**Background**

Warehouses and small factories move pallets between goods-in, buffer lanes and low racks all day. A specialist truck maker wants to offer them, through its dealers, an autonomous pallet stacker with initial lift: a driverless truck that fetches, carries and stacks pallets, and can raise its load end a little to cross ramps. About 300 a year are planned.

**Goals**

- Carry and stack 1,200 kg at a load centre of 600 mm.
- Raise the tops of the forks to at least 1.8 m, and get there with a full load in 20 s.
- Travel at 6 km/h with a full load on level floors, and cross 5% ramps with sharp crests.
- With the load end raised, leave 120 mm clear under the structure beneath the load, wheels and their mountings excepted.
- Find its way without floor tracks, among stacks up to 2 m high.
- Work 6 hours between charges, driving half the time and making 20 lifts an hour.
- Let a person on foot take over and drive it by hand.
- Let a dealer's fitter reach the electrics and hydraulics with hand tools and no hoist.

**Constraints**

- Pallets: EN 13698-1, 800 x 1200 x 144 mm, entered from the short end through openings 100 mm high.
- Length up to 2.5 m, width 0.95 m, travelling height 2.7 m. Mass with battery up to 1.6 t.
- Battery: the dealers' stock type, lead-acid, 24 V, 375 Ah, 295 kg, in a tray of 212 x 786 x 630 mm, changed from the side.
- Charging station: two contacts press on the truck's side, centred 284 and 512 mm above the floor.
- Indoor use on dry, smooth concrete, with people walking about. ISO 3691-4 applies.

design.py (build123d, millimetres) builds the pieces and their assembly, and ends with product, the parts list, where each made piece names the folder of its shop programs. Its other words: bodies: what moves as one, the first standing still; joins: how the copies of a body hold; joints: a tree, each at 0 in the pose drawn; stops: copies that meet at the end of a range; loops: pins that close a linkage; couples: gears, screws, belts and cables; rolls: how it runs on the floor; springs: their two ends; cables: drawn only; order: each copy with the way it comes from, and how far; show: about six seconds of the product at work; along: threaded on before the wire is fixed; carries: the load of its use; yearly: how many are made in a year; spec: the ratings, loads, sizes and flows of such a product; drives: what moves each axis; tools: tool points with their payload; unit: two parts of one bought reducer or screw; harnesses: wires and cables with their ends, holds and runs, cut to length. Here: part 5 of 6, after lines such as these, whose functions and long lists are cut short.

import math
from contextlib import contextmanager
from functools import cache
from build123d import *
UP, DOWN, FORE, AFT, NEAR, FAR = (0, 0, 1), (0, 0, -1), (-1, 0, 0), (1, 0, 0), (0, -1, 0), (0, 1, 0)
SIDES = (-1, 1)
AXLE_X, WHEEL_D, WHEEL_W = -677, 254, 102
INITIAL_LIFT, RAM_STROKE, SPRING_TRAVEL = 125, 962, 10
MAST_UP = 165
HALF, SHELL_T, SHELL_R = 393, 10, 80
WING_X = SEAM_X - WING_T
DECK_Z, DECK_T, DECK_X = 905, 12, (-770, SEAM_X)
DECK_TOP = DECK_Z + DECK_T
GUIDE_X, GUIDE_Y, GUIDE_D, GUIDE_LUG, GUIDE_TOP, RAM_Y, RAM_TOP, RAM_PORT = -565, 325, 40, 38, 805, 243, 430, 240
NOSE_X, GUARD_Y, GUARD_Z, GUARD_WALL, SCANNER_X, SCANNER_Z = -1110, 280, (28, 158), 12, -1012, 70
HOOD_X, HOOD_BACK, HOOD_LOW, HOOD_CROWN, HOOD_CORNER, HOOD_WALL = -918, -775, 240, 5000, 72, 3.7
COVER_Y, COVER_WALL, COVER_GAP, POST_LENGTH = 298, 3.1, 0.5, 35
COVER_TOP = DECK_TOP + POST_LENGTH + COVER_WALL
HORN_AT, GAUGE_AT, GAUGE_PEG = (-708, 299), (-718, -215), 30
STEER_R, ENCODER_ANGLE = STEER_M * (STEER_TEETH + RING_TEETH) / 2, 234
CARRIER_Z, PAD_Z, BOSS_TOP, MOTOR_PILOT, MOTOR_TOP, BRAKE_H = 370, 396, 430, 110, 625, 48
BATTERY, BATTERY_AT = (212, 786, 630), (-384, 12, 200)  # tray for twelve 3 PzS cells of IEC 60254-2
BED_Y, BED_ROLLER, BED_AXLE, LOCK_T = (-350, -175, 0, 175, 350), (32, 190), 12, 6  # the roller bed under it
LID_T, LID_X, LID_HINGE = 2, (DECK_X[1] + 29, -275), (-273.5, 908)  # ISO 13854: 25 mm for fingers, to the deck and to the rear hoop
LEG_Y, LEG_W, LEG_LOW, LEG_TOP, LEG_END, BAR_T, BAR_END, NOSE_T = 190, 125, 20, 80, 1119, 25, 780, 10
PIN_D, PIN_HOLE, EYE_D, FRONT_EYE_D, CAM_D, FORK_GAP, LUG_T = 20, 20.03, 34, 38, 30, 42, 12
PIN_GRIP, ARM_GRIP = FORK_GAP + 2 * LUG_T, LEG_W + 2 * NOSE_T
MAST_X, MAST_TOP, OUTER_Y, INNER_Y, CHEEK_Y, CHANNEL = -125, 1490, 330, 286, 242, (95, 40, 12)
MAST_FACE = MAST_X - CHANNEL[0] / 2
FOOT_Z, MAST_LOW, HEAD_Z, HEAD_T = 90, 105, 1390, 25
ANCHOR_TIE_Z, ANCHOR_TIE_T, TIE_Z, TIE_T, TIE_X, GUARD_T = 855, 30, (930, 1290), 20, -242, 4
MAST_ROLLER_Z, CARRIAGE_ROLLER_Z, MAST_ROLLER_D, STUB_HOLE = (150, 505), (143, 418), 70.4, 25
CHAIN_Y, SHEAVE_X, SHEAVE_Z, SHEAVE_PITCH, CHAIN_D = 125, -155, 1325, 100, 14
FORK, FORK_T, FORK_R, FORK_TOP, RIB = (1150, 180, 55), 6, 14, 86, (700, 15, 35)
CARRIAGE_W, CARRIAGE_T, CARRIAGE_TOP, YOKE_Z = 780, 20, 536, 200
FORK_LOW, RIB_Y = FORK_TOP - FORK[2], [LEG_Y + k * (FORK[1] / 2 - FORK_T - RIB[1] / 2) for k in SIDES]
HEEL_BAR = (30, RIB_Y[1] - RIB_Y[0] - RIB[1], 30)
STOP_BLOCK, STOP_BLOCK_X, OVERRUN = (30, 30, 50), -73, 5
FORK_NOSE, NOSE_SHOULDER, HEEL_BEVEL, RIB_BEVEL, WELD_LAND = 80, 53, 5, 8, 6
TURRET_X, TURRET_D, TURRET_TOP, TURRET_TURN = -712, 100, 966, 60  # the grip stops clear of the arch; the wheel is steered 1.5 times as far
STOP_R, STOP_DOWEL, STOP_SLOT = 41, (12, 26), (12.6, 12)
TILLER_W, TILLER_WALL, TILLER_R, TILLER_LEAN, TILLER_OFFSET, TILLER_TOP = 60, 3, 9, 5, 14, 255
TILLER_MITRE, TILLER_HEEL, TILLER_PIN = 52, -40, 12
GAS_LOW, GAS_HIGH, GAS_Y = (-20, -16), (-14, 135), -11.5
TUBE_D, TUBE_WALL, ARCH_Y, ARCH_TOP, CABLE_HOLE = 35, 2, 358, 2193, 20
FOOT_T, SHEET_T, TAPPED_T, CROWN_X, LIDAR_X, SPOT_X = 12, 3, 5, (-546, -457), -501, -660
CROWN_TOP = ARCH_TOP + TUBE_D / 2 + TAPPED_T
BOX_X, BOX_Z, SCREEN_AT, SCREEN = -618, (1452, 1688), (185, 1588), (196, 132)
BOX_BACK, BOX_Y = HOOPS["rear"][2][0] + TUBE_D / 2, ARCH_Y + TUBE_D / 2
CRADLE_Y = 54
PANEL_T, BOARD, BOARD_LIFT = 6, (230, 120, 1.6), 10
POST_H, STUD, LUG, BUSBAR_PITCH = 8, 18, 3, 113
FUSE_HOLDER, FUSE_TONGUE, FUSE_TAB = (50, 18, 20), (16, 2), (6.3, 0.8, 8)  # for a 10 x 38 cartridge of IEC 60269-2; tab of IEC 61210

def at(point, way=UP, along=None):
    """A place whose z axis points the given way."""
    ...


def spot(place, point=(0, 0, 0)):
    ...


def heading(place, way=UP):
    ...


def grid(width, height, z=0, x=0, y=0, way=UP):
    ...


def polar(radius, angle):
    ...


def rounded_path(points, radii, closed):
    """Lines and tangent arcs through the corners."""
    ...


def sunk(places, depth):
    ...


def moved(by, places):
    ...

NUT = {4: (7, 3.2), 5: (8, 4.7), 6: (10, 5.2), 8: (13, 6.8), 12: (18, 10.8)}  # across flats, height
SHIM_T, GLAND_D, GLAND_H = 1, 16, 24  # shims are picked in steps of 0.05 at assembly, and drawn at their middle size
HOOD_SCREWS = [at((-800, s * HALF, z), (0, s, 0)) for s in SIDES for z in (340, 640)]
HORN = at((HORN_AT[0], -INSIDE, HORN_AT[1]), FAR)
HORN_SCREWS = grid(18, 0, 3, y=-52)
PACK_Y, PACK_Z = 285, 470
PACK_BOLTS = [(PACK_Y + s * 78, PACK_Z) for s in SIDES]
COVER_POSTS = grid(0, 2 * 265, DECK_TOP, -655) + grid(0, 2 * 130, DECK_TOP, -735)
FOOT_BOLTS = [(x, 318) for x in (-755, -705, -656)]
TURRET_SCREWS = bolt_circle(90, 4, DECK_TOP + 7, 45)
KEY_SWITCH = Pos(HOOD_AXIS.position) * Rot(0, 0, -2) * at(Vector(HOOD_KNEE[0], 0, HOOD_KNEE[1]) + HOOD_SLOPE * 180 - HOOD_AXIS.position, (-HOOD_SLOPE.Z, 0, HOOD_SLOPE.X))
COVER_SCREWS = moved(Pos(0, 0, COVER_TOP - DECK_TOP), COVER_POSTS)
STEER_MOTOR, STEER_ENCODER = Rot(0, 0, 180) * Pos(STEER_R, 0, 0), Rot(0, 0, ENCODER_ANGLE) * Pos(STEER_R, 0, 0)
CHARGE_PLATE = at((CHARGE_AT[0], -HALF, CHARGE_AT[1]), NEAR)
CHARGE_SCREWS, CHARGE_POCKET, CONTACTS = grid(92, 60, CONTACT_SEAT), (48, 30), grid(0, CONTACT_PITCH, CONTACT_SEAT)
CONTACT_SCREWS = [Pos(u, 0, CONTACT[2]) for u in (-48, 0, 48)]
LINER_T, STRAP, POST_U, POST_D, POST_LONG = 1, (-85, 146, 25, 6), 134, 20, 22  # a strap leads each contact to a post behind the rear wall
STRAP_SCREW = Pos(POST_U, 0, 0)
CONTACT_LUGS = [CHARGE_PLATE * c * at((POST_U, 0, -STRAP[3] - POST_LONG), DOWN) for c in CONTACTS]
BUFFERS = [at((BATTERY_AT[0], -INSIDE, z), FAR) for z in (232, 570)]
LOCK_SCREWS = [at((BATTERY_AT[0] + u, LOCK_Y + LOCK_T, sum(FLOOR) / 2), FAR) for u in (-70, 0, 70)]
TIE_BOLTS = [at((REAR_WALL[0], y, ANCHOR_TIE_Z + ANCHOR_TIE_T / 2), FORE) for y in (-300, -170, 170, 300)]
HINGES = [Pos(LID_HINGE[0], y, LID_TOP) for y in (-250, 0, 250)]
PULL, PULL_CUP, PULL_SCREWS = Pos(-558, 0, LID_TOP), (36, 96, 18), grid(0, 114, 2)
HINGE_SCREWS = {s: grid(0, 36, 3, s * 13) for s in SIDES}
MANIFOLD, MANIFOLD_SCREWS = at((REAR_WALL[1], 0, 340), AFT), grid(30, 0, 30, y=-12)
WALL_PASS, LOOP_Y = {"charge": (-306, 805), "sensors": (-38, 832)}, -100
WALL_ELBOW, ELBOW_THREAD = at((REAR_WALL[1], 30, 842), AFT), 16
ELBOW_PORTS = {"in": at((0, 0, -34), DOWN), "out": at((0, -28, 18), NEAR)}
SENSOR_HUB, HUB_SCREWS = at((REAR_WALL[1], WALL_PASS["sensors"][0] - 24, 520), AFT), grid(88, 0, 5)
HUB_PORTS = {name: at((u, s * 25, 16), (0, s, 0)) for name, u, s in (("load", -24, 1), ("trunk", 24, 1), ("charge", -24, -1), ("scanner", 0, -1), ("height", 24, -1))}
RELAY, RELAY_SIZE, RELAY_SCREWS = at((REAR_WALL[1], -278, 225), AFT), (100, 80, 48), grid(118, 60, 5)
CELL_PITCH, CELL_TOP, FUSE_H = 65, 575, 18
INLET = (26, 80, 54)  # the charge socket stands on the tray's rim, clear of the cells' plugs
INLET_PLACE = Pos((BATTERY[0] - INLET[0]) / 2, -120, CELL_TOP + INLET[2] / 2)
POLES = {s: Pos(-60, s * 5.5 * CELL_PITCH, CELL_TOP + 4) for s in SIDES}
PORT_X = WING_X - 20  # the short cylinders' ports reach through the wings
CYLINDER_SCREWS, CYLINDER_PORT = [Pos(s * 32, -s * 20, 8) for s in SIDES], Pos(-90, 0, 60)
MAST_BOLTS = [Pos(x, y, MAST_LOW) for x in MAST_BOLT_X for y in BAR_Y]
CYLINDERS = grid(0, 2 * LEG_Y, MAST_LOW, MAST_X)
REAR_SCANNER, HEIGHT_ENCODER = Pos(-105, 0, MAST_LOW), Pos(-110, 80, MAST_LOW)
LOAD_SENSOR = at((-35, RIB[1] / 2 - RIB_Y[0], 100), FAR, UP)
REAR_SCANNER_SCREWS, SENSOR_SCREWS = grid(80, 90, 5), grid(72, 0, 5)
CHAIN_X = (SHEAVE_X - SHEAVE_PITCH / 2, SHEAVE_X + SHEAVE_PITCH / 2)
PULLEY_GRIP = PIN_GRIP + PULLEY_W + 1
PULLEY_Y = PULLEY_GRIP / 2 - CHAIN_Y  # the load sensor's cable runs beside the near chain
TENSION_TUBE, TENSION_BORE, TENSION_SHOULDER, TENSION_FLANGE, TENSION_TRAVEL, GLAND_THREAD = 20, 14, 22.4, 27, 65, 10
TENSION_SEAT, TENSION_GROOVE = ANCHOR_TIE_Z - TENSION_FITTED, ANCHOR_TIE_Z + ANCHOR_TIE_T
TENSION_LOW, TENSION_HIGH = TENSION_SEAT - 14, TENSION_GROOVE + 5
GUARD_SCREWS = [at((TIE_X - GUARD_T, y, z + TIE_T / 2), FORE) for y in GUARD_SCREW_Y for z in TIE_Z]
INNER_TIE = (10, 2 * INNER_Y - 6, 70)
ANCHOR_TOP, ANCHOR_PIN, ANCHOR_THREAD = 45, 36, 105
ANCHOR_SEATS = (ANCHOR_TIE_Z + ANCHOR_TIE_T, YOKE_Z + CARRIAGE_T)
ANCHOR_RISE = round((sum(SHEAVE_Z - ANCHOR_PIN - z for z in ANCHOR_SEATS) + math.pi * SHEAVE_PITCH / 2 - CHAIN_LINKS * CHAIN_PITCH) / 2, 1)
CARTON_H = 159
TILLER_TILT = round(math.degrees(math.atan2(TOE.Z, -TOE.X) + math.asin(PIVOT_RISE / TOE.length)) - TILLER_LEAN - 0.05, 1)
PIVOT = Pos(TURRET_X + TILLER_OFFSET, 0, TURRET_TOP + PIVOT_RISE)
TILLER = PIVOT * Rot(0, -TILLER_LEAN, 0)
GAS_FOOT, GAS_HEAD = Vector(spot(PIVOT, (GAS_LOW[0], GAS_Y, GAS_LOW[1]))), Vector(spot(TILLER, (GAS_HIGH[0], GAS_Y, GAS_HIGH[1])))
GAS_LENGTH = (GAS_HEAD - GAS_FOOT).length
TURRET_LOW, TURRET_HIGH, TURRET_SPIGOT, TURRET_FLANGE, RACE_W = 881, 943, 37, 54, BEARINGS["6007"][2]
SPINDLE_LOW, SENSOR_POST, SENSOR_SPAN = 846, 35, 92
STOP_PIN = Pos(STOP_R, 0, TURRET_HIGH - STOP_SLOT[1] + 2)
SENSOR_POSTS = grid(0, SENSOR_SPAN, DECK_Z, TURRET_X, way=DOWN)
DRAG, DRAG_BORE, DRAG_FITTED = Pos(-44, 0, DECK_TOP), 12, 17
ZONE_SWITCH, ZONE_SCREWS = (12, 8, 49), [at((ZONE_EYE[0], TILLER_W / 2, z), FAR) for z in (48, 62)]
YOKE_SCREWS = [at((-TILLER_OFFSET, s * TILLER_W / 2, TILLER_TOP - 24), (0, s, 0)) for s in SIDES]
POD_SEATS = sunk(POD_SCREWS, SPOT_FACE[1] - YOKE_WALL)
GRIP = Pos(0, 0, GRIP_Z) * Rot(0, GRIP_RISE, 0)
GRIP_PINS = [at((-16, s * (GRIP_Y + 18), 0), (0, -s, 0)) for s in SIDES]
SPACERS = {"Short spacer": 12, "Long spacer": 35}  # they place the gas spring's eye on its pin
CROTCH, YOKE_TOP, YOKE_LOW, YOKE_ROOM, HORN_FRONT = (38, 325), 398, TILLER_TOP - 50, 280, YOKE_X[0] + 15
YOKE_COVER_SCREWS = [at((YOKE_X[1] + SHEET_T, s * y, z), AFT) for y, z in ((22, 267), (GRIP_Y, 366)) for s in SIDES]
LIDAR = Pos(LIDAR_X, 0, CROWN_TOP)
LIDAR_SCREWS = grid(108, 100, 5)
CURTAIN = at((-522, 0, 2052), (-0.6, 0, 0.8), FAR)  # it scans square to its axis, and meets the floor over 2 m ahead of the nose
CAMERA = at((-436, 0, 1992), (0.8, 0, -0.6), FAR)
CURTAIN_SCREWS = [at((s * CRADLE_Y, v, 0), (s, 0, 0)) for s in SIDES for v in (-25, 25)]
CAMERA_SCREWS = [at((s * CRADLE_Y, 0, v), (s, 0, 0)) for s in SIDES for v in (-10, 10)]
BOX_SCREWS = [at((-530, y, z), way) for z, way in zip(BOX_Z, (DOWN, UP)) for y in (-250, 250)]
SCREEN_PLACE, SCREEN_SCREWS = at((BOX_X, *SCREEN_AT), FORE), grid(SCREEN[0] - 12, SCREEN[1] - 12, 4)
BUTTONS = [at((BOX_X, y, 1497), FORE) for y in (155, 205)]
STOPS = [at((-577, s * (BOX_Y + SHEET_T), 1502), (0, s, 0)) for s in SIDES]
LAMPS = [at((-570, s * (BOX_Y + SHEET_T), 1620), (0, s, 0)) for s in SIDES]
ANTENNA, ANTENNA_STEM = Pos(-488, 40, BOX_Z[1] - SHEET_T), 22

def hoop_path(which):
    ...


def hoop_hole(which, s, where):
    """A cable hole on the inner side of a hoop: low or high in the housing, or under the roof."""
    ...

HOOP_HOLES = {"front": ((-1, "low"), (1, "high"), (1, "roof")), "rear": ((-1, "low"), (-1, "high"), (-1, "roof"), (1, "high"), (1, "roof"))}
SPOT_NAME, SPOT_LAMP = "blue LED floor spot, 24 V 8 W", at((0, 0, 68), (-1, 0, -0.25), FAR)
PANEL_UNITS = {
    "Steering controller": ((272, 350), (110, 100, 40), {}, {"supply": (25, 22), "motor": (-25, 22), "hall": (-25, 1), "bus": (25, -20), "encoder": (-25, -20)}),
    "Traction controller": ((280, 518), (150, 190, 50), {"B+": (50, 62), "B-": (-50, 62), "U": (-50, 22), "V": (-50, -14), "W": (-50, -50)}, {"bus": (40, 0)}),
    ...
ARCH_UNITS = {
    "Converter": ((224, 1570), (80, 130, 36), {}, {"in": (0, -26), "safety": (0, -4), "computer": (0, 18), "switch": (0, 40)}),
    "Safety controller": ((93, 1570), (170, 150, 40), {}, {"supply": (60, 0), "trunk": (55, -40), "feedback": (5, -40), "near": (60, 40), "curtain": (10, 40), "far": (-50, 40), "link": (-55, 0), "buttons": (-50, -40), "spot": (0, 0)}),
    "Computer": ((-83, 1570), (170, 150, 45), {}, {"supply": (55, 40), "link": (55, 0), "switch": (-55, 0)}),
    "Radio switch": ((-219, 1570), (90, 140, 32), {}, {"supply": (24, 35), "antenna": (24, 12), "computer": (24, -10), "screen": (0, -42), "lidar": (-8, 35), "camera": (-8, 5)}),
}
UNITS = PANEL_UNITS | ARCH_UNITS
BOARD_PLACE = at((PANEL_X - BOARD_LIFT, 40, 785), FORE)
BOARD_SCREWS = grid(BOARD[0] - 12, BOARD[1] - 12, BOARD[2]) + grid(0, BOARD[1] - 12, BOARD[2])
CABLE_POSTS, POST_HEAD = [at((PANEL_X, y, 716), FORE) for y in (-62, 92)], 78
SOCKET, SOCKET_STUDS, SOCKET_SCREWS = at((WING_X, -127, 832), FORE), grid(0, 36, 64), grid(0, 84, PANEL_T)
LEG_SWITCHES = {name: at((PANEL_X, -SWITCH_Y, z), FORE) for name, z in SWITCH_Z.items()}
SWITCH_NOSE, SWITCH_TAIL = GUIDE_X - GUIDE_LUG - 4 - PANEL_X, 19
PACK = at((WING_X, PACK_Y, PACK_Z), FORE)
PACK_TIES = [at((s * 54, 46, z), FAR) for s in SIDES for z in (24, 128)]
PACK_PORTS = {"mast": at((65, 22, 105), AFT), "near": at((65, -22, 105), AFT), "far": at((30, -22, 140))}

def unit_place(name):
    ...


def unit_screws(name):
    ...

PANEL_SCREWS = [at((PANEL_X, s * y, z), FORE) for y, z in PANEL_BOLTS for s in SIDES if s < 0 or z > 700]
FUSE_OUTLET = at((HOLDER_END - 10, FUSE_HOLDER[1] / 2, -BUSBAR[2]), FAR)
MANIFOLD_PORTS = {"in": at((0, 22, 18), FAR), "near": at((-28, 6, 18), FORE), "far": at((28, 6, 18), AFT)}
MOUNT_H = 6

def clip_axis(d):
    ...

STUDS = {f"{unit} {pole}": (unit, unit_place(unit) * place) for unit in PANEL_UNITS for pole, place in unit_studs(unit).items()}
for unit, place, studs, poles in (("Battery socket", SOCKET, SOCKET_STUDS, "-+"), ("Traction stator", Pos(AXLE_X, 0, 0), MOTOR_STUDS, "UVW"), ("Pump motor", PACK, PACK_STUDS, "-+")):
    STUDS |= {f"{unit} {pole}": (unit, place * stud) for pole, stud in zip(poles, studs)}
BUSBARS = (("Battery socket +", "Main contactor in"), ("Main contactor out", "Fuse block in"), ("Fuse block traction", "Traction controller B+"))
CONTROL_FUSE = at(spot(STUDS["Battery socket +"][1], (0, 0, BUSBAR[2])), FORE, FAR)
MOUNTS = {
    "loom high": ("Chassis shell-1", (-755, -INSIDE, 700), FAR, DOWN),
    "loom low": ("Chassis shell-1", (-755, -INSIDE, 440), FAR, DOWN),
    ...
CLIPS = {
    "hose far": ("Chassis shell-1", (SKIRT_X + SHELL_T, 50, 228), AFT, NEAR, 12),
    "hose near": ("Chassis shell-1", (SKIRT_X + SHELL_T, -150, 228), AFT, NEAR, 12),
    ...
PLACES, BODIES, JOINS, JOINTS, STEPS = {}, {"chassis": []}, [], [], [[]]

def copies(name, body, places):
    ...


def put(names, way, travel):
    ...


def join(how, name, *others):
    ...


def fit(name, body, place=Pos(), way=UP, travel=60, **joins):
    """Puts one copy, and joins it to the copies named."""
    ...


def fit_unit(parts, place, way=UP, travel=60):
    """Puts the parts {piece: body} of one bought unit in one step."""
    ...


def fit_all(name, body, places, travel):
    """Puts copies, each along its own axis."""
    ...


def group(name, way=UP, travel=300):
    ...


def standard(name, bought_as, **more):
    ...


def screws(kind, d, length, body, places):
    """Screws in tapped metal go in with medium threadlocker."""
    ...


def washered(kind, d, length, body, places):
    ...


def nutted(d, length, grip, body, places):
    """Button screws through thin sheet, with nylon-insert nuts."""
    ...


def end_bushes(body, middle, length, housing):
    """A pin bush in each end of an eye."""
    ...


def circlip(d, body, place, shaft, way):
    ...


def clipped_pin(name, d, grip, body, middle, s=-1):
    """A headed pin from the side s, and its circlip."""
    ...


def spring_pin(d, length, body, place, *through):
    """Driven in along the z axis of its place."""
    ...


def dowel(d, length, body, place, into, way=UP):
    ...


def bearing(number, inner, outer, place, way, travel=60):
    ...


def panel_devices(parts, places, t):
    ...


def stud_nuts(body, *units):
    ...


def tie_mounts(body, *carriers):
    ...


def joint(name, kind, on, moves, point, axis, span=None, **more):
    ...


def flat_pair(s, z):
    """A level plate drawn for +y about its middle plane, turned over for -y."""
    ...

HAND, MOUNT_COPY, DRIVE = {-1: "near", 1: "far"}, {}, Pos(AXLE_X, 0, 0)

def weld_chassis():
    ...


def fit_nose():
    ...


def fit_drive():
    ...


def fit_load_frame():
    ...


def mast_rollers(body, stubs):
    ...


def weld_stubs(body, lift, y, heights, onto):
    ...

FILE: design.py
def chain_anchors(body, x, top, t):
    """Both chains' anchors, each with a nut above the plate and two below it."""
    nut = standard("Nut M12", "ISO4032 M12")
    for s in SIDES:
        with group(f"{body} {HAND[s]} anchor", UP, ANCHOR_THREAD):
            fit("Chain anchor", body, Pos(x, s * CHAIN_Y, top + ANCHOR_RISE))
            fit(nut, body, Pos(x, s * CHAIN_Y, top), DOWN, ANCHOR_THREAD)
    for k in (0, 1):
        fit_all(nut, body, grid(0, 2 * CHAIN_Y, top - t - NUT[12][1] * k, x, way=DOWN), 45)


def fit_tensioner():
    f, t, axis = "load frame", "cable tensioner", Pos(CHAIN_X[0], PULLEY_Y, 0)
    with group("tensioner", DOWN, 60):
        tube = fit("Tensioner tube", t, axis)
        fit("Cable gland", t, axis * at((0, 0, TENSION_LOW), DOWN), DOWN, 12)
        fit("Tensioner spring", t, axis * Pos(0, 0, TENSION_SEAT), UP, 150)
    circlip(TENSION_TUBE, t, axis * Pos(0, 0, TENSION_GROOVE), tube, UP)
    joint(t, "slide", f, t, (CHAIN_X[0], PULLEY_Y, ANCHOR_TIE_Z + ANCHOR_TIE_T / 2), UP, [0, TENSION_TRAVEL])

def build_carriage():
    c, lift = "carriage", Pos(0, 0, 2 * MAST_UP)
    plate = fit("Carriage plate", c, lift)
    shanks = [fit(name, c, lift * Pos(0, s * y, 0), FORE, weld=plate) for name, y in zip(("Inner shank", "Outer shank"), RIB_Y) for s in SIDES]
    cheeks = [fit("Carriage cheek", c, lift * Pos(0, s * (CHEEK_Y - CARRIAGE_T / 2), 0), FORE, weld=plate) for s in SIDES]
    fit("Chain yoke", c, lift * Pos(0, 0, YOKE_Z), FORE, 160, weld=[plate, *cheeks, *shanks[:2]])
    for k, s in enumerate(SIDES):
        fit("Heel bar", c, lift * Pos(-CARRIAGE_T - HEEL_BAR[0] / 2, s * LEG_Y, LEG_TOP + 3 + HEEL_BAR[2] / 2), FORE, weld=[plate, *shanks[k::2]])
        fork = fit("Fork", c, lift * Pos(0, s * LEG_Y, 0), AFT, weld=plate)
        for j, y in zip(SIDES, RIB_Y):
            fit("Fork rib", c, lift * Pos(RIB[0] / 2, s * y, FORK_LOW + RIB[2] / 2) * Rot(90 * s * j, 0, 0), DOWN, weld=[fork, plate])
        fit("Fork nose", c, lift * Pos(FORK[0] - FORK_NOSE, s * LEG_Y, 0), AFT, weld=fork)
        top = HEAD_Z - RAM_STROKE - OVERRUN
        fit("Stop block", c, lift * Pos(STOP_BLOCK_X, s * (CHEEK_Y - CARRIAGE_T - STOP_BLOCK[1] / 2), top - STOP_BLOCK[2] / 2), UP, weld=cheeks[k])
    mast_rollers(c, weld_stubs(c, lift, CHEEK_Y, CARRIAGE_ROLLER_Z, cheeks))
    chain_anchors(c, CHAIN_X[1], 2 * MAST_UP + ANCHOR_SEATS[1], CARRIAGE_T)
    fit("Cable gland", c, lift * Pos(CHAIN_X[1], PULLEY_Y, ANCHOR_SEATS[1]), UP, 12)
    fit("Load sensor", c, lift * LOAD_SENSOR, FAR)
    screws("Screw", 5, 16, c, moved(lift * LOAD_SENSOR, SENSOR_SCREWS))


def fit_mast():
    f, m, lift = "load frame", "inner mast", Pos(0, 0, MAST_UP)
    upright = lambda s, y: Pos(MAST_X, s * y, MAST_LOW) * Rot(0, 0, 90 + 90 * s)
    with group("outer mast", [(30, 0, 30), (0, 0, 850)]):
        foot = fit("Mast foot", f)
        channels = [fit("Outer channel", f, upright(s, OUTER_Y), weld=foot) for s in SIDES]
        for name, z in (("Anchor tie", ANCHOR_TIE_Z), *[("Guard tie", z) for z in TIE_Z]):
            fit(name, f, Pos(0, 0, z), FORE, weld=channels)
        chain_anchors(f, CHAIN_X[0], ANCHOR_SEATS[0], ANCHOR_TIE_T)
        fit_tensioner()
    screws("Countersunk screw", 10, 30, f, MAST_BOLTS)
    screws("Bolt", 12, 40, f, TIE_BOLTS)
    for name, place, pattern in (("Rear scanner", REAR_SCANNER, REAR_SCANNER_SCREWS), ("Height encoder", HEIGHT_ENCODER, SENSOR_SCREWS)):
        fit(name, f, place)
        screws("Screw", 5, 16, f, moved(place, pattern))
    for place in CYLINDERS:
        put(copies("Main lift barrel", f, place) + copies("Main lift ram", m, lift * place), AFT, 130)
        screws("Screw", 8, 20, f, moved(place, CYLINDER_SCREWS))
    with group(m, UP, 1300):
        head = fit("Mast head", m, lift)
        channels = [fit("Inner channel", m, lift * upright(s, INNER_Y), DOWN, weld=head) for s in SIDES]
        fit("Inner tie", m, lift * Pos(MAST_FACE - INNER_TIE[0] / 2, 0, 265), FORE, weld=channels)
        sheaves = [lift * Pos(SHEAVE_X, s * CHAIN_Y, SHEAVE_Z) for s in SIDES]
        for place in sheaves:
            for k in SIDES:
                fit("Sheave lug", m, place * Pos(0, k * (FORK_GAP + LUG_T) / 2, 0), DOWN, weld=head)
        mast_rollers(m, weld_stubs(m, lift, INNER_Y, MAST_ROLLER_Z, channels))
        for s, place in zip(SIDES, sheaves):
            sheave = f"{HAND[s]} sheave"
            with group(sheave, DOWN, 100):
                end_bushes(sheave, place, FORK_GAP - 1, fit("Chain sheave", sheave, place * at((0, 0, 0), FAR)))
            joint(sheave, "hinge", m, sheave, spot(place), FAR)
        clipped_pin("Short pin", PIN_D, PIN_GRIP, m, sheaves[1])
        pulley = lift * at((SHEAVE_X, PULLEY_Y, SHEAVE_Z), FAR)
        fit("Cable pulley", "cable pulley", pulley, DOWN, 100)
        clipped_pin("Pulley pin", PIN_D, PULLEY_GRIP, m, sheaves[0] * Pos(0, (PULLEY_GRIP - PIN_GRIP) / 2, 0), 1)
        joint("cable pulley", "hinge", m, "cable pulley", spot(pulley), FAR)
        with group("carriage", DOWN, 620):
            build_carriage()
    screws("Bolt", 12, 45, m, grid(0, 2 * LEG_Y, MAST_UP + HEAD_Z + HEAD_T, MAST_X))
    fit("Mast guard", f, way=FORE, travel=30)
    washered("Button screw", 6, 16, f, GUARD_SCREWS)
    joint("main lift", "slide", f, m, (MAST_X, LEG_Y, HEAD_Z), UP, [-MAST_UP, RAM_STROKE - MAST_UP])
    joint("carriage", "slide", m, "carriage", (MAST_X, CHEEK_Y + 20, 2 * MAST_UP + CARRIAGE_ROLLER_Z[0]), UP, [-MAST_UP, RAM_STROKE - MAST_UP + OVERRUN])


def fit_units(units):
    for name in units:
        fit(name, "chassis", unit_place(name), FORE, 100)
        screws("Screw", 5, 10, "chassis", moved(unit_place(name), unit_screws(name)))


def fit_electrics():
    c = "chassis"
    with group("power unit", [(0, 0, 30), (-320, 0, 0)]):
        for name, way in (("Valve block", UP), ("Pump motor", UP), ("Oil tank", DOWN)):
            fit(name, c, PACK, way)
        screws("Screw", 6, 100, c, moved(PACK, PACK_TIES))
        stud_nuts(c, "Pump motor")
    screws("Screw", 10, 30, c, [at((WING_X - 12, y, z), FORE) for y, z in PACK_BOLTS])
    with group("electrics panel", [(-170, 0, 0), (0, 0, 30), (-200, 0, 0)]):
        fit("Electrics panel", c)
        fit_units(PANEL_UNITS)
        fit("Battery socket", c, SOCKET, AFT)
        screws("Screw", 6, 16, c, moved(SOCKET, SOCKET_SCREWS))
        fit_all("Board post", c, moved(BOARD_PLACE, sunk(BOARD_SCREWS, BOARD[2] + BOARD_LIFT)), 10)
        fit("Interface board", c, BOARD_PLACE, FORE)
        screws("Screw", 3, 6, c, moved(BOARD_PLACE, BOARD_SCREWS))
        fit_all("Cable post", c, CABLE_POSTS, 15)
        fit_all("Leg switch", c, list(LEG_SWITCHES.values()), 45)
        for ends in BUSBARS:
            a, b = (STUDS[end][1].position for end in ends)
            fit("Busbar", c, at((a + b) / 2, FORE, b - a), FORE, 30)
        fit("Control fuse", c, CONTROL_FUSE, FORE, 30)
        stud_nuts(c, "Battery socket", *PANEL_UNITS)
    screws("Screw", 8, 20, c, PANEL_SCREWS)
    fit("Horn", c, HORN, [(0, 20, 0), (0, 0, 60), (-300, 0, 0)])
    screws("Screw", 5, 12, c, moved(HORN, HORN_SCREWS))
    tie_mounts(c, "Chassis shell-1", "Deck-1")


def fit_tiller():
    c, t, a, axis = "chassis", "turret", "tiller", Pos(TURRET_X, 0, 0)
    with group("turret housing"):
        housing = fit("Turret housing", c, axis)
        races = [bearing("6007", t, c, axis * Pos(0, 0, z), way, 20) for z, way in ((TURRET_LOW, DOWN), (TURRET_HIGH - RACE_W, UP))]
        join("press", housing, *[outer for _, outer in races])
    screws("Screw", 6, 16, c, moved(axis, TURRET_SCREWS))
    fit("Friction spring", c, axis * DRAG, UP, 30)
    plug = fit("Friction plug", c, axis * DRAG * Pos(0, 0, DRAG_FITTED), UP, 15)
    fit_all("Cover post", c, COVER_POSTS, 15)
    with group("top cover", UP, 80):
        fit("Top cover", c)
        panel_devices(["Battery gauge"], [Pos(*GAUGE_AT, COVER_TOP)], COVER_WALL)
    screws("Button screw", 5, 12, c, COVER_SCREWS)
    strut = at(GAS_FOOT, GAS_HEAD - GAS_FOOT)
    with group(a, UP, 120):
        spindle = fit("Turret spindle", t, axis, press=[inner for inner, _ in races])
        fit("Gas spring lug", t, Pos(GAS_FOOT) * Pos(0, -3.2, 0), weld=spindle)
        fit("Zone cam", t, PIVOT, weld=spindle)
        for s in SIDES:
            fit("Turret cheek", t, PIVOT * Pos(0, s * (TILLER_W / 2 + 4.5), 0), weld=spindle)
        dowel(*STOP_DOWEL, t, axis * STOP_PIN, spindle, DOWN)
        put(copies("Gas spring rod", "gas spring rod", strut) + copies("Gas spring tube", "gas spring tube", strut * Pos(0, 0, GAS_LENGTH)), UP, 60)
        fit("Shoulder screw", t, Pos(GAS_FOOT) * at((0, -3.2, 0), FAR), FAR, 70)
        with group("tiller arm", heading(TILLER), 200):
            fit("Tiller arm", a, TILLER)
            fit("Zone switch", a, TILLER, heading(TILLER, DOWN), 110)
            screws("Button screw", 4, 10, a, moved(TILLER, ZONE_SCREWS))
        clipped_pin("Tiller pin", TILLER_PIN, TILLER_W + 17, t, PIVOT)
        for s, (name, length) in zip(SIDES, SPACERS.items()):
            fit(name, a, TILLER * at((GAS_HIGH[0], s * (TILLER_W / 2 - TILLER_WALL - 0.1 - length), GAS_HIGH[1]), (0, s, 0)), heading(TILLER), 140)
        clipped_pin("Gas spring pin", 8, TILLER_W, a, TILLER * Pos(GAS_HIGH[0], 0, GAS_HIGH[1]))
        with group("tiller head", heading(TILLER), 70):
            yoke = fit("Tiller yoke", a, TILLER)
            fit("Tiller grommet", a, TILLER * Pos(-TILLER_OFFSET, 0, YOKE_LOW), heading(TILLER, DOWN), 20, press=yoke)
            grip = fit("Tiller grip", a, TILLER * GRIP, heading(TILLER * GRIP, FORE))
            for place in GRIP_PINS:
                spring_pin(5, 36, a, TILLER * GRIP * place, grip, yoke)
            fit_unit({"Control head": a, "Throttle": a}, TILLER, heading(TILLER), 130)
            screws("Screw", 6, 16, a, moved(TILLER, POD_SEATS))
        screws("Button screw", 6, 12, a, moved(TILLER, YOKE_SCREWS))
    circlip(35, t, axis * Pos(0, 0, TURRET_LOW - 1.55), spindle, DOWN)
    fit_all("Sensor post", c, SENSOR_POSTS, 12)
    _, hub = fit_unit({"Tiller sensor": c, "Tiller sensor hub": t}, axis * at((0, 0, DECK_Z - SENSOR_POST), DOWN), DOWN, 30)
    join("clamp", hub, spindle)  # its clamp ring is drawn plain
    screws("Screw", 4, 10, c, sunk(SENSOR_POSTS, -SENSOR_POST - 3))
    fit("Yoke cover", a, TILLER, heading(TILLER, AFT), 20)
    screws("Button screw", 4, 10, a, moved(TILLER, YOKE_COVER_SCREWS))
    joint("tiller turn", "hinge", c, t, (TURRET_X, 0, DECK_TOP), UP, [-TURRET_TURN, TURRET_TURN], holds_by=[plug, spindle])
    joint("tiller tilt", "hinge", t, a, spot(PIVOT), NEAR, [0, TILLER_TILT], holds_by=["Gas spring rod-1", "Gas spring tube-1"])  # the gas spring keeps no setting, but returns the arm to its upright stop
    joint("gas spring swing", "hinge", t, "gas spring rod", GAS_FOOT, FAR)
    joint("gas spring stroke", "slide", "gas spring rod", "gas spring tube", spot(strut, (0, 0, 70)), heading(strut))
    LOOPS.append({"between": ["gas spring tube", a], "at": tuple(GAS_HEAD), "axis": FAR})


def fit_arch():
    c = "chassis"
    with group("arch", UP, 600):
        feet = [fit("Arch foot", c, flat_pair(s, DECK_TOP + FOOT_T / 2)) for s in SIDES]
        hoops = [fit(name, c, weld=feet) for name in ("Rear hoop", "Front hoop")]
        for s in SIDES:
            fit("Sensor cheek", c, Pos(0, s * (CRADLE_Y + SHEET_T / 2), 0), DOWN, weld=hoops)
        fit("Crown", c, travel=250, weld=hoops)
        tray = fit("Housing tray", c, way=AFT, travel=120, weld=hoops)
        for s in SIDES:
            fillers = [fit("Housing filler", c, Pos(0, s * ARCH_Y, z), (0, s, 0), weld=tray) for z in (BOX_Z[0] + SHEET_T, BOX_Z[1] - SHEET_T - TAPPED_T)]
            fit("Housing side", c, Pos(0, s * (BOX_Y + SHEET_T / 2), 0), (0, s, 0), weld=[*hoops, tray, *fillers])
        for which, tube in zip(("rear", "front"), hoops):
            join("press", tube, *fit_all("Hoop grommet", c, [hoop_hole(which, *hole) for hole in HOOP_HOLES[which]], 15))  # they snap in behind a lip, which is not drawn
        panel_devices(["Stop button", "Stop button head"], STOPS, SHEET_T)
        panel_devices(["Signal lamp"], LAMPS, SHEET_T)
        panel_devices(["Antenna"], [ANTENNA], TAPPED_T)
        fit_units(ARCH_UNITS)
        tie_mounts(c, "Housing tray-1")
        fit_unit({"Lidar": c, "Lidar head": c}, LIDAR)
        screws("Screw", 5, 10, c, moved(LIDAR, LIDAR_SCREWS))
        lamp = Pos(SPOT_X, 0, CROWN_TOP)
        put(copies("Blue spot", c, lamp) + copies("Blue spot lens", c, lamp * SPOT_LAMP), UP, 60)
        screws("Screw", 8, 16, c, [lamp * at((0, 0, -TAPPED_T), DOWN)])
        for name, place, pattern, way in (("Curtain scanner", CURTAIN, CURTAIN_SCREWS, FAR), ("Camera", CAMERA, CAMERA_SCREWS, UP)):
            fit(name, c, place, heading(place, way), 140)
            screws("Button screw", 5, 10, c, moved(place, sunk(pattern, -SHEET_T)))
    screws("Screw", 10, 22, c, [Pos(x, s * y, DECK_TOP + FOOT_T) for x, y in FOOT_BOLTS for s in SIDES])


def fit_charging():
    f, pads = "load frame", moved(CHARGE_PLATE, CONTACTS)
    with group("charging plate", NEAR, 60):
        fit("Charging plate", f, CHARGE_PLATE)
        for k, pad in enumerate(pads):
            with group(f"strap {k + 1}", FAR, 20):
                fit("Contact strap", f, pad)
                fit("Contact post", f, CONTACT_LUGS[k] * Pos(0, 0, -POST_LONG), FAR, 20)
                screws("Countersunk screw", 8, 40, f, [pad * STRAP_SCREW])
        fit_all("Charging contact", f, pads, 20)
        screws("Countersunk screw", 6, 16, f, [pad * p for pad in pads for p in CONTACT_SCREWS])
        fit("Charging liner", f, CHARGE_PLATE, FAR, 50)
    washered("Screw", 8, 18, f, moved(CHARGE_PLATE, CHARGE_SCREWS))
    fit_all(standard("Nut M8", "ISO4032 M8"), f, sunk(CONTACT_LUGS, -LUG), 12)
    fit("Charge relay", f, RELAY, AFT)
    screws("Screw", 5, 16, f, moved(RELAY, RELAY_SCREWS))


def fit_battery():
    f, place = "load frame", Pos(BATTERY_AT)
    join("glue", "Charging side-1", *fit_all("Battery buffer", f, BUFFERS, 15))
    cells = copies("Battery cells", f, place) + copies("Pole fuse", f, place * POLES[1]) + copies("Charge socket", f, place * INLET_PLACE)
    links = copies("Cell link", f, [place * Pos(60 * (-1) ** k, (k - 5) * CELL_PITCH, 0) for k in range(11)])
    put(copies("Battery tray", f, place) + cells + links, FAR, 820)
    join("rests", "Battery tray-1", *[f"Bed roller-{k + 1}" for k in range(len(BED_Y))])
    fit("Battery lock", f, way=FAR)
    screws("Countersunk screw", 6, 20, f, LOCK_SCREWS)


def fit_covers():
    c, f, lid = "chassis", "load frame", "battery lid"
    with group("housing cover", [(-110, 0, 0), (0, 0, 300)]):
        fit("Housing cover", c)
        join("glue", *fit_unit({"Touchscreen": c, "Screen glass": c}, SCREEN_PLACE, FORE))
        nutted(4, 14, 4 + SHEET_T, c, moved(SCREEN_PLACE, SCREEN_SCREWS))
        panel_devices(["Push button"], BUTTONS, SHEET_T)
    screws("Button screw", 5, 8, c, BOX_SCREWS)
    with group("hood", [(0, 0, 60), (-200, 0, 0)]):
        hood = fit("Hood", c)
        join("crimp", hood, *fit_all("Rivet nut", c, sunk(HOOD_SCREWS, SHELL_T), 20))  # drawn without the bulge that setting raises
        panel_devices(["Key switch"], [KEY_SWITCH], HOOD_WALL + 0.05)
    screws("Countersunk screw", 6, 20, c, HOOD_SCREWS)
    with group(lid, UP, 100):
        fit("Battery lid", lid)
        fit("Lid pull", lid, PULL, UP, 30)
        nutted(4, 14, 2 + LID_T, lid, moved(PULL, PULL_SCREWS))
        for place in HINGES:
            fit_unit({"Fixed leaf": f, "Lid leaf": lid}, place)
        nutted(5, 14, 3 + LID_T, lid, [h * p for h in HINGES for p in HINGE_SCREWS[-1]])
    screws("Button screw", 5, 12, f, [h * p for h in HINGES for p in HINGE_SCREWS[1]])
    joint(lid, "hinge", f, lid, (LID_HINGE[0], 0, LID_HINGE[1]), FAR, [0, LID_OPEN], holds_by=["Fixed leaf-1", "Lid leaf-1"])  # three hinges hold 10.5 N m, and its weight gives 9


def load_pallet():
    low = 2 * MAST_UP + FORK_TOP - 100
    under = fit("Pallet", "carriage", Pos(10, 0, low), AFT, 1200, rests=["Fork-1", "Fork-2"])
    for k in range(5):
        under = fit("Carton layer", "carriage", Pos(610, 0, low + 144 + k * CARTON_H), rests=under)


LOOPS, LID_OPEN = [], 95.8
for stage in (weld_chassis, fit_nose, fit_drive, fit_load_frame, fit_charging, fit_mast, fit_electrics, fit_tiller, fit_arch, fit_battery, fit_covers, load_pallet):
    stage()


#
# Rails, all 24 V from the battery (375 Ah, 300 A pole fuse, SB175 plug):
#   BAT    175 A, 350 A peak: busbars to the main contactor and the fuse block;
#          10 A control fuse on the battery socket's plus stud, then the board's AWG16 lead, its own 10 A fuse and the key switch
#   B+     160 A fuse to the traction controller, 125 A to the pump controller, 20 A to the steering controller
#   LOGIC  3 A fuse: traction and pump controllers and gauge, which bear the 32 V of a full charge
#   SENSOR 3 A fuse, then the board's converter (9 to 36 V in, 24 V 2.5 A out, loaded with 1.2 A):
#          floor scanners, encoders, steering controller's logic, tiller, switches, load sensor and charge relay
#   COIL   5 A fuse: horn; through both force-guided stop relays it becomes SAFE, which feeds contactor coil, brake and valves
#   ARCH   5 A fuse: the converter, whose AUX (5 A) feeds safety controller, computer and radio switch;
#          the switch feeds lidar, camera and screen through their patch cables
# Drivers and inputs:
#   traction motor, brake, contactor and horn: traction controller; steering motor: steering controller
#   pump motor and three valves: pump controller; tiller head, tiller sensor, gauge and height encoder: CAN
#   stop buttons, scanners, zone, belly and leg switches, load sensor, lamps, buttons and blue spot: safety controller
# The safety controller:
#   drops the stop relays and the controllers' enables (STOP1, STOP2), and starts again only if its TEST pulse comes back as CHECK
#     through the NC contacts of both relays and the contactor's mirror contact;
#   reads the speed encoder (SPEED_A, SPEED_B) and the steering and height encoders (CANopen Safety), and picks the scanners' fields over LINK;
#   stops the truck if the steering encoder and the steering motor's Hall count disagree;
#   allows only 0.3 m/s forks first while the legs are up or the load stands before the rear scanner;
#   allows only 1 m/s nose first while the legs are up;
#   allows only 0.3 m/s either way while the forks are above carrying height, or the height encoder reads less than with the forks
#     right down, where 19 mm of its wire are still out: then the wire has snapped;
#   closes the charge relay (CHARGE) only at rest with the charger's voltage on the contacts (DOCKED), and holds the drives off meanwhile

BUS, SENSOR_BUS, LINK, SPEED = "LOGIC GND CANH CANL", "SENSOR GND CANH CANL", "LINK_A LINK_B", "SPEED_A SPEED_B"
PLUGS = {  # on the interface board, numbered from J1: place, nets by pin ("-": none)
    "supply": ((98, -14), "BAT GND"),
    "key": ((-62, 44), "LIVE KEY"),
    "arch power": ((92, 44), "ARCH GND"),
    "arch signals": ((68, 20), f"CANH CANL FRONT1 FRONT2 REAR1 REAR2 LOAD STOP1 STOP2 GND {LINK}"),
    "coil": ((98, 14), "SAFE MAIN MIRROR CHECK"),
    "traction": ((86, -42), f"{BUS} STOP2 MAIN BRAKE HORN {SPEED}"),
    "steering": ((64, -42), SENSOR_BUS),
    "horn": ((44, -42), "COIL HORN"),
    "scanner": ((22, -42), f"SENSOR FRONT1 GND FRONT2 {LINK}"),
    "brake": ((-14, -42), "SAFE BRAKE"),
    "valves": ((-98, 0), "SAFE SAFE SAFE VALVE1 VALVE2 VALVE3"),
    "rear": ((-94, -42), f"{SENSOR_BUS} REAR1 REAR2 LOAD {LINK} CHARGE DOCKED GND"),
    "pump": ((-88, 44), f"{BUS} STOP1 VALVE1 VALVE2 VALVE3"),
    "tiller head": ((38, -4), f"{SENSOR_BUS} ZONE BELLY"),
    "tiller sensor": ((-36, 44), SENSOR_BUS),
    "gauge": ((66, 44), BUS),
    "arch feedback": ((66, 2), f"TEST CHECK {SPEED} LEGS_DOWN LEGS_UP ZONE BELLY CHARGE DOCKED"),
    "speed": ((-38, -42), f"SENSOR GND {SPEED}"),
    "legs down": ((44, -23), "SENSOR GND LEGS_DOWN -"),
    "legs up": ((26, -23), "SENSOR GND - LEGS_UP"),
}
COLOURS = ("brown", "blue", "white", "green", "yellow", "grey", "pink", "red", "black", "violet", "orange", "turquoise")
LEAD_AMPS, LEAD_D = {50: 175, 35: 160, 25: 100}, 8.9  # by section: battery; traction; pump and charger
HARNESSES = []

# Free lengths of each harness's runs, in turn
CUT = {
    "Contact plus": [260], "Contact minus": [255], "Charge leads": [180, 224, 305], "Charge socket leads": [545, 515],
    "Battery leads": [305, 235, 750], "Traction minus": [245], "Pump minus": [116, 154, 165],
    "Pump plus": [175, 154, 160], "Pump motor +": [165], "Pump motor -": [165], "Phase U": [165], "Phase V": [195], "Phase W": [235],
    "Steering supply": [365, 240], "Board supply": [85, 95], "Steering motor": [365], "Steering encoder": [215], "Speed encoder": [285], "Brake": [310],
    "Contactor coil": [295], "Pump bus": [265], "Key switch": [145, 575], "Steering Hall": [355], "Antenna": [225],
    "Side loom": [115, 120, 130, 135, 125, 135, 415, 270, 245, 190, 125, 445, 250, 125, 135], "Valve loom": [335, 105, 95, 105],
    "Rear trunk": [320, 108, 155, 405, 468, 122], "Rear scanner": [380], "Height encoder": [410], "Charge pilot": [245], "Load sensor": [210, 335, 1851, 155],
    "Mast hose": [265, 420, 390, 313], "Tee hose": [455], "Near lift hose": [380, 210, 315], "Far lift hose": [425], "Near mast hose": [290],
    "Far mast hose": [290], "Tiller head": [186, 461], "Zone switch": [290], "Tiller sensor": [285], "Gauge": [300], "Arch power": [265, 1020],
    "Arch signals": [205, 1270], "Arch feedback": [245, 1255], "Safety supply": [120], "Computer supply": [335], "Safety link": [120],
    "Switch link": [195], "Switch supply": [255, 275], "Screen link": [325], "Lidar": [1175], "Camera": [1110], "Curtain scanner": [1170],
    "Blue spot": [1450], "Near stop and lamp": [165, 70, 150], "Far stop and lamp": [215, 170, 70, 150], "Buttons": [195, 85, 130],
}


def end(on, by, point, out, **more):
    return {"on": on, "by": by, "at": tuple(point), "out": tuple(Vector(out).normalized()), **more}


def end_at(on, by, place, **more):
    return end(on, by, spot(place), heading(place), **more)


def board(name):
    return {"board": "Interface board-1", "ref": f"J{list(PLUGS).index(name) + 1}", "keyed": "label and lead length"}


def nets(name):
    return PLUGS[name][1]


def socket(unit, name, by, **more):
    _, size, _, sockets = UNITS[unit]
    return end_at(f"{unit}-1", by, unit_place(unit) * Pos(*sockets[name], size[2] + 4), row=FAR, keyed="label and lead length", **more)


def lug(stud, out, over=0):
    unit, place = STUDS[stud]
    return end(f"{unit}-1", "ring M8", spot(place, (0, 0, over)), out, row=heading(place))


def tie(name, d):
    _, point, way, along = MOUNTS[name]
    return {"tie": MOUNT_COPY[name], "at": tuple(Vector(point) + Vector(way) * (MOUNT_H + d / 2 + 0.2)), "along": along}


def clipped(name):
    _, point, way, along, d = CLIPS[name]
    return {"by": MOUNT_COPY[name], "at": tuple(Vector(point) + Vector(way) * clip_axis(d)), "along": along}


def harness(name, after, ends, runs, d=0, holds=None, **conductors):
    """Runs are lists of ends, holds and points, or (cover, list); tie mounts and clips hold by their names."""
    holds, lengths, laid = holds or {}, iter(CUT.get(name, ())), []
    for run in runs:
        cover, run = run if isinstance(run, tuple) else (None, run)
        holds |= {stop: clipped(stop) if stop in CLIPS else tie(stop, d) for stop in run if stop in MOUNT_COPY and stop not in holds and stop not in ends}
        via = [item for stop in run[:-1] for item in ([stop, next(lengths, 0)] if isinstance(stop, str) else [stop])] + run[-1:]
        laid.append({"via": via, "cover": cover} if cover else via)
    HARNESSES.append({"name": name, "after": after, "ends": ends, "holds": holds, "runs": laid, **conductors})


def cores(kind, a, b, names, amps=0.2):
    """Names are the nets by pin at end a; "-" leaves a pin empty."""
    used = [(pin + 1, net) for pin, net in enumerate(names.split()) if net != "-"]
    return {"kind": f"{len(used)}x{kind}", "from": a, "to": b, "cores": [[net, str(pin), str(k + 1), COLOURS[k], amps] for k, (pin, net) in enumerate(used)]}


def cable(name, after, a, via, b, kind, names, amps=0.2, d=0, holds=None):
    harness(name, after, {"a": a, "b": b}, [["a", *via, "b"]], d, holds, cables=[cores(kind, "a", "b", names, amps)])


def power_lead(name, after, a, via, b, net, mm2, colour, holds=None):
    harness(name, after, {"a": a, "b": b}, [["a", *via, "b"]], LEAD_D, holds, wires=[[net, "a.1", "b.1", f"{mm2} mm2 silicone {colour}", LEAD_AMPS[mm2]]])


def patch(name, a, via, b, amps=0):
    """With amps, the radio switch feeds the far unit through the spare pairs."""
    lead = {"kind": "black Cat6 patch cable", "d": 5.5, "from": "a", "to": "b", **({"amps": amps} if amps else {})}
    harness(name, ARCH_ON, {"a": a, "b": b}, [["a", *via, "b"]], cables=[lead])


def hose(name, a, via, b):
    harness(name, PANEL_ON, {"a": a, "b": b}, [["a", *via, "b"]], HOSE_D, cables=[{"kind": "black hydraulic hose SAE 100R17 DN6, 210 bar", "d": HOSE_D, "from": "a", "to": "b"}])

def through_hoop(which, s, start, finish, aside=0):
    """Points in at one hole of a hoop (or its foot), along its bore, and out at another."""
    points, radii = hoop_path(which)
    path = rounded_path(points, radii, False)
    line = [Vector(p.X + aside, s * abs(p.Y), p.Z) for p in (path @ (k / 60) for k in range(30))]
    a, b = (Vector(points[0].X + 3, s * ARCH_Y, DECK_Z) if w == "foot" else hoop_hole(which, s, w).position + Vector(aside, 0, 0) for w in (start, finish))
    i, j = (min(range(len(line)), key=lambda k: (line[k] - p).length) for p in (a, b))
    step = 1 if j > i else -1
    return [tuple(round(v, 1) for v in p) for p in (a, *line[i + step:j:step], b)]


PANEL_ON, TILLER_ON, ARCH_ON, BATTERY_IN, HOSE_D = MOUNT_COPY["scanner"], "Tiller sensor-1", "@arch", "Battery tray-1", 11.5
PLAIN, DATA, SUPPLIED, FLEX, COIL, FIT4, THREADED = "0.25 cable", "0.25 screened cable", "0.34 screened cable", "0.25 screened robot cable", "0.5 cable", "Micro-Fit 2x2", {"fitted_in_place": True}


def wire_power():
    battery, p = Pos(BATTERY_AT), PANEL_ON
    plus, minus = end("Pole fuse-1", "lead", spot(battery * POLES[1], (0, 0, FUSE_H)), (-0.3, -0.6, 1)), end("Battery cells-1", "lead", spot(battery * POLES[-1]), (-0.2, 0.5, 1))
    harness(
        "Battery leads", BATTERY_IN, {"plug": end("Battery socket-1", "SB175", spot(SOCKET, (-40, 0, -18)), FAR, row=DOWN), "plus": plus, "minus": minus},
        [["plug", (-618, 40, 818), (-580, 125, 770), "battery"], ["battery", (-518, 262, 772), (-490, 305, 820), "plus"], ["battery", (-522, 255, 775), (-498, 222, 820), (-474, 100, 805), (-474, -200, 805), (-456, -305, 818), "minus"]],
        wires=[["BAT", "plug.1", "plus.1", "50 mm2 silicone red", LEAD_AMPS[50]], ["GND", "plug.2", "minus.1", "50 mm2 silicone black", LEAD_AMPS[50]]],
    )
    relay = lambda u, w: end("Charge relay-1", "lead", spot(RELAY, (u, RELAY_SIZE[1] / 2, w)), UP)
    contact = lambda k, out: end(f"Contact post-{k + 1}", "ring M8", spot(CONTACT_LUGS[k]), out, row=FAR)
    power_lead("Contact plus", "Charge relay-1", contact(0, UP), [(-234, -325, 385)], relay(-2, 16), "CHARGE_PLUS", 25, "red")
    power_lead("Contact minus", "Charge relay-1", contact(1, DOWN), [(-216, -340, 400)], relay(-34, 36), "CHARGE_MINUS", 25, "black")
    inlet = lambda s, by, **more: end("Charge socket-1", by, spot(battery * INLET_PLACE, (0, s * INLET[1] / 2, 0)), (0, s, 0), row=DOWN, **more)
    pair = lambda *pins: [[net, f"a.{k + 1}", pin, f"25 mm2 silicone {colour}", LEAD_AMPS[25]] for k, (net, colour, pin) in enumerate(zip(("BAT_CHARGE", "GND"), ("red", "black"), pins))]
    y, z = WALL_PASS["charge"]
    harness(
        "Charge leads", "Charge relay-1", {"a": relay(26, 18), "b": inlet(-1, "SB175", keyed="housing colour", after=BATTERY_IN)},
        [["a", "charge low", "charge high", (-212, y + 4, z - 45), (-262, y, z), "b"]], wires=pair("b.1", "b.2"),
    )
    plus, minus = end("Pole fuse-1", "lead", spot(battery * POLES[1], (15, 0, FUSE_H / 2)), (1, 0, 0.8)), end("Battery cells-1", "lead", spot(battery * POLES[-1], (8, 0, 0)), (1, 0.3, 1))
    harness(
        "Charge socket leads", BATTERY_IN, {"a": inlet(1, "lead"), "plus": plus, "minus": minus},
        [["a", (-291, 100, 790), (-295, 280, 800), (-360, 340, 815), "plus"], ["a", (-330, 0, 812), (-352, -80, 805), (-352, -260, 805), (-385, -312, 815), "minus"]], wires=pair("plus.1", "minus.1"),
    )
    power_lead("Traction minus", p, lug("Battery socket -", (0, -0.3, -1)), [(-708, -165, 700)], lug("Traction controller B-", (0, 0.6, 1)), "GND", 35, "black")
    posts = lambda rise: {HAND[s]: {"tie": f"Cable post-{k + 1}", "at": tuple(CABLE_POSTS[k].position + Vector(-POST_HEAD - MOUNT_H - 4.5, 0, rise)), "along": FAR} for k, s in enumerate(SIDES)}
    power_lead("Pump minus", p, lug("Battery socket -", (0, 0.1, -1), LUG), [(-722, -105, 750), "near", "far", (-722, 160, 765)], lug("Pump controller B-", (0, -1, -0.4)), "GND", 25, "black", posts(10))
    power_lead("Pump plus", p, lug("Fuse block pump", FAR), [(-732, -150, 700), "near", "far", (-728, 180, 730)], lug("Pump controller B+", (0, -1, -0.8)), "PUMP_B", 25, "red", posts(-10))
    for sign in "+-":
        power_lead(f"Pump motor {sign}", p, lug(f"Pump controller M{sign}", DOWN), [], lug(f"Pump motor {sign}", UP), f"PUMP_M{sign}", 25, "red" if sign == "+" else "black")
    for phase, way in zip("UVW", ((-722, -167, 578), (-690, -160, 555), (-664, -152, 535))):
        power_lead(f"Phase {phase}", p, lug(f"Traction controller {phase}", (0, 1, 0.4)), [way], lug(f"Traction stator {phase}", NEAR), phase, 35, "orange")
    harness(
        "Steering supply", p, {"plug": socket("Steering controller", "supply", "Mega-Fit 2x1"), "fuse": socket("Fuse block", "steering", "spade 6.3"), "minus": lug("Traction controller B-", (0, -1, -0.6), LUG)},
        [["plug", (-735, -292, 400), (-740, -286, 660), "fuse"], ["plug", (-730, -285, 400), (-715, -272, 520), "minus"]],
        wires=[["STEER_B", "plug.1", "fuse.1", "2.5 mm2 silicone red", 15], ["GND", "plug.2", "minus.1", "2.5 mm2 silicone black", 15]],
    )
    harness(
        "Board supply", p, {"plug": board("supply"), "plus": end_at("Control fuse-1", "spade 6.3", CONTROL_FUSE * FUSE_OUTLET * Pos(0, 0, FUSE_TAB[2] / 2), row=FAR), "minus": lug("Battery socket -", FAR, 2 * LUG)},
        [["plug", (-704, -72, 795), "plus"], ["plug", (-708, -75, 790), "minus"]],
        wires=[["BAT", "plug.1", "plus.1", "AWG16 red", 8], ["GND", "plug.2", "minus.1", "AWG16 black", 8]],
    )


def wire_chassis():
    p = PANEL_ON
    encoder = spot(DRIVE * STEER_ENCODER, (0, 0, PAD_Z + 30))
    cable("Steering motor", p, end("Steering motor-1", "lead", (AXLE_X - STEER_R, -37, 540), NEAR), [(-824, -140, 510), (-790, -230, 400)], socket("Steering controller", "motor", "Mega-Fit 2x1"), "2.5 robot cable", "STEER_M1 STEER_M2", 15)
    cable("Steering Hall", p, end("Steering motor-1", "lead", (AXLE_X - STEER_R, -37, 520), NEAR), [(-820, -130, 485), (-782, -225, 378)], socket("Steering controller", "hall", FIT4), FLEX, "HALL_5V GND HALL_A HALL_B", 0.05)
    cable("Steering encoder", p, end("Steering encoder-1", "lead", Vector(encoder) + Vector(0, -18, 0), NEAR), [(-778, -200, 395), (-755, -240, 338)], socket("Steering controller", "encoder", FIT4), FLEX, SENSOR_BUS)
    cable("Speed encoder", p, end("Speed encoder-1", "lead", spot(DRIVE, (*polar(30, 150), 683)), (*polar(1, 150), 0)), [(-765, 58, 680), (-800, 80, 715), (-755, 78, 750)], board("speed"), FLEX, nets("speed"))
    cable("Brake", p, end("Brake magnet-1", "lead", spot(DRIVE, (-64, 0, 655)), FORE), [(-805, 8, 668), (-822, 28, 725), (-765, 48, 762), (-715, 54, 750)], board("brake"), COIL, nets("brake"), 1.3)
    cable("Contactor coil", p, board("coil"), [(-740, -90, 802), (-758, -180, 818), (-745, -250, 832)], socket("Main contactor", "coil", FIT4), COIL, nets("coil"), 0.5)
    cable("Pump bus", p, board("pump"), [(-745, 148, 832), (-772, 210, 838), (-752, 268, 842)], socket("Pump controller", "bus", "Micro-Fit 2x4"), SUPPLIED, nets("pump"), 0.8)
    key_plug = end_at("Key switch-1", "Superseal 2", KEY_SWITCH * at((0, 0, -36), DOWN), after="@hood")
    loop = [(-800, 20, 850), (-842, 35, 720), (-842, 120, 690), (-775, 175, 790)]  # long enough to draw the hood clear, and then unplug it
    cable("Key switch", TILLER_ON, board("key"), [(-735, 125, 850), "key", *loop], key_plug, "1.0 cable", nets("key"), 8, 6.2)
    far_ends = {
        "traction": socket("Traction controller", "bus", "Micro-Fit 2x5"), "steering": socket("Steering controller", "bus", FIT4),
        "horn": end("Horn-1", "lead", spot(HORN, (*polar(39, 225), 10)), (-1, 0, 1)), "scanner": end("Front scanner-1", "M12 8", (SCANNER_X + 60, 0, SCANNER_Z + 40), AFT),
        **{name: end_at(f"Leg switch-{k + 1}", "lead", place * Pos(0, 0, SWITCH_TAIL)) for k, (name, place) in enumerate(LEG_SWITCHES.items())},
    }
    harness(
        "Side loom", p, {**{name + " plug": board(name) for name in far_ends}, **{name + " end": e for name, e in far_ends.items()}},
        [
            *[[name + " plug", "fan"] for name in far_ends], ("braid", ["fan", (-825, -130, 775), (-790, -300, 790), "loom high", "loom low"]),
            ["loom high", (-772, -345, 570), (-752, -322, 522), "traction end"], ["loom low", (-765, -335, 365), (-738, -300, 332), "steering end"], ["loom low", "horn end"],
            ["loom low", (-800, -355, 290), (-880, -310, 200), "scanner", (-870, -100, 125), (-860, -30, 112), "scanner end"],
            ["loom high", "legs down end"], ["loom low", "legs up end"],
        ],
        holds={"fan": {"at": (-785, -50, 755), "along": (-0.8, -0.6, 0)}, "loom high": tie("loom high", 18), "loom low": tie("loom low", 14), "scanner": tie("scanner", 6.1)},
        cables=[cores({"horn": COIL, "traction": SUPPLIED, **dict.fromkeys(LEG_SWITCHES, PLAIN)}.get(name, DATA), name + " plug", name + " end", nets(name), 1) for name in far_ends],
    )
    coils = {f"coil {k + 1}": end("Valve block-1", "Superseal 2", spot(PACK, (u, 36, 163)), UP, keyed="label and lead length") for k, u in enumerate((-42, 0, 42))}
    harness(
        "Valve loom", p, {"plug": board("valves"), **coils}, [("braid", ["plug", (-770, 160, 775), (-812, 250, 700), "fan"]), *[["fan", name] for name in coils]], holds={"fan": {"at": (-815, PACK_Y, 615), "along": DOWN}},
        wires=[wire for k, name in enumerate(coils) for wire in (["SAFE", f"plug.{k + 1}", f"{name}.1", "0.5 mm2 red", 0.8], [f"VALVE{k + 1}", f"plug.{k + 4}", f"{name}.2", "0.5 mm2 blue", 0.8])],
    )


def wire_load_frame():
    p, (y, z) = PANEL_ON, WALL_PASS["sensors"]
    hub = lambda port, by: end_at("Sensor hub-1", by, SENSOR_HUB * HUB_PORTS[port])
    way = [(-745, 132, 712), (-715, 140, 668), (-650, 124, 690), "trunk entry", "trunk first", "trunk fixed", (-528, -252, 795), "trunk moving", (-478, -44, 872), (-350, y, 845), (-262, y, z + 6), (-216, y, 790), "trunk down"]
    cable("Rear trunk", p, board("rear"), way, hub("trunk", "M12 12"), FLEX, nets("rear"), 0.4)
    for name, port, plug, place, back, names in (
        ("Rear scanner", "scanner", "M12 8", REAR_SCANNER, 45, f"SENSOR REAR1 GND REAR2 {LINK}"),
        ("Height encoder", "height", "M12 5", HEIGHT_ENCODER, 29, f"- {SENSOR_BUS}"),  # pins of CiA 303-1
    ):
        cable(name, p, hub(port, plug), [(-206, place.position.Y * 0.6 - 50, 340), (-204, place.position.Y - 3, 180)], end(f"{name}-1", "lead", spot(place, (-back, 0, 25)), FORE), DATA, names)
    relay = end("Charge relay-1", "M8 4", spot(RELAY, (RELAY_SIZE[0] / 2 - 10, RELAY_SIZE[1] / 2, 38)), UP)
    cable("Charge pilot", p, hub("charge", "M8 4"), [(-228, -160, 385)], relay, PLAIN, "SENSOR CHARGE GND DOCKED", 0.4)
    glands = {name: {"by": f"Cable gland-{k + 1}", "at": spot(PLACES["Cable gland"][k], (0, 0, GLAND_H - 7)), "along": UP} for k, name in enumerate(("mast", "carriage"))}
    over = [(SHEAVE_X + polar(SHEAVE_PITCH / 2, a)[0], PULLEY_Y, MAST_UP + SHEAVE_Z + polar(SHEAVE_PITCH / 2, a)[1]) for a in range(180, -1, -30)]
    loop = [(-241, -132, 680), "load", (-242, -172, 570), (-228, -135, 545), (-210, -90, 590)]  # it feeds the tensioner
    sensor = end("Load sensor-1", "lead", spot(PLACES["Load sensor"][0], (29, 0, PULLEY_Y - LOAD_SENSOR.position.Y)), UP)
    cable("Load sensor", p, hub("load", "M8 3") | THREADED, [*loop, "mast", (CHAIN_X[0], PULLEY_Y, TENSION_HIGH), *over, "carriage"], sensor, FLEX, "SENSOR GND LOAD", holds=glands)
    valve = lambda port: end_at("Valve block-1", "fitting", PACK * PACK_PORTS[port] * Pos(0, 0, 12))
    tee = lambda port: end_at("Manifold-1", "fitting", MANIFOLD * MANIFOLD_PORTS[port] * Pos(0, 0, 12))
    elbow = lambda port: end_at("Bulkhead elbow-1", "fitting", WALL_ELBOW * ELBOW_PORTS[port])
    ram = lambda k: end(f"Initial lift barrel-{k + 1}", "fitting", (PORT_X, SIDES[k] * RAM_Y, RAM_PORT), FORE)
    hose("Mast hose", valve("mast"), [(-725, 148, 498), (-640, 155, 545), "hose first", (-612, 150, 705), (-614, 60, 738), (-604, -82, 718), "hose fixed", (-556, -252, 782), "hose moving", (-475, -8, 845), (-370, 28, 842)], elbow("in"))
    hose("Tee hose", elbow("out"), [], tee("in"))
    hose("Near lift hose", valve("near"), [(-775, 150, 440), (-865, 140, 330), "hose far", "hose near", (-860, -232, 236), (-760, -RAM_Y, RAM_PORT)], ram(0))
    hose("Far lift hose", valve("far"), [(-855, 252, 400), (-855, 246, 290), (-790, RAM_Y, RAM_PORT)], ram(1))
    for k, s in enumerate(SIDES):
        hose(f"{HAND[s].capitalize()} mast hose", tee(HAND[s]), [(-232, s * 135, 328), (-221, s * 185, 250)], end_at(f"Main lift barrel-{k + 1}", "fitting", CYLINDERS[k] * CYLINDER_PORT))
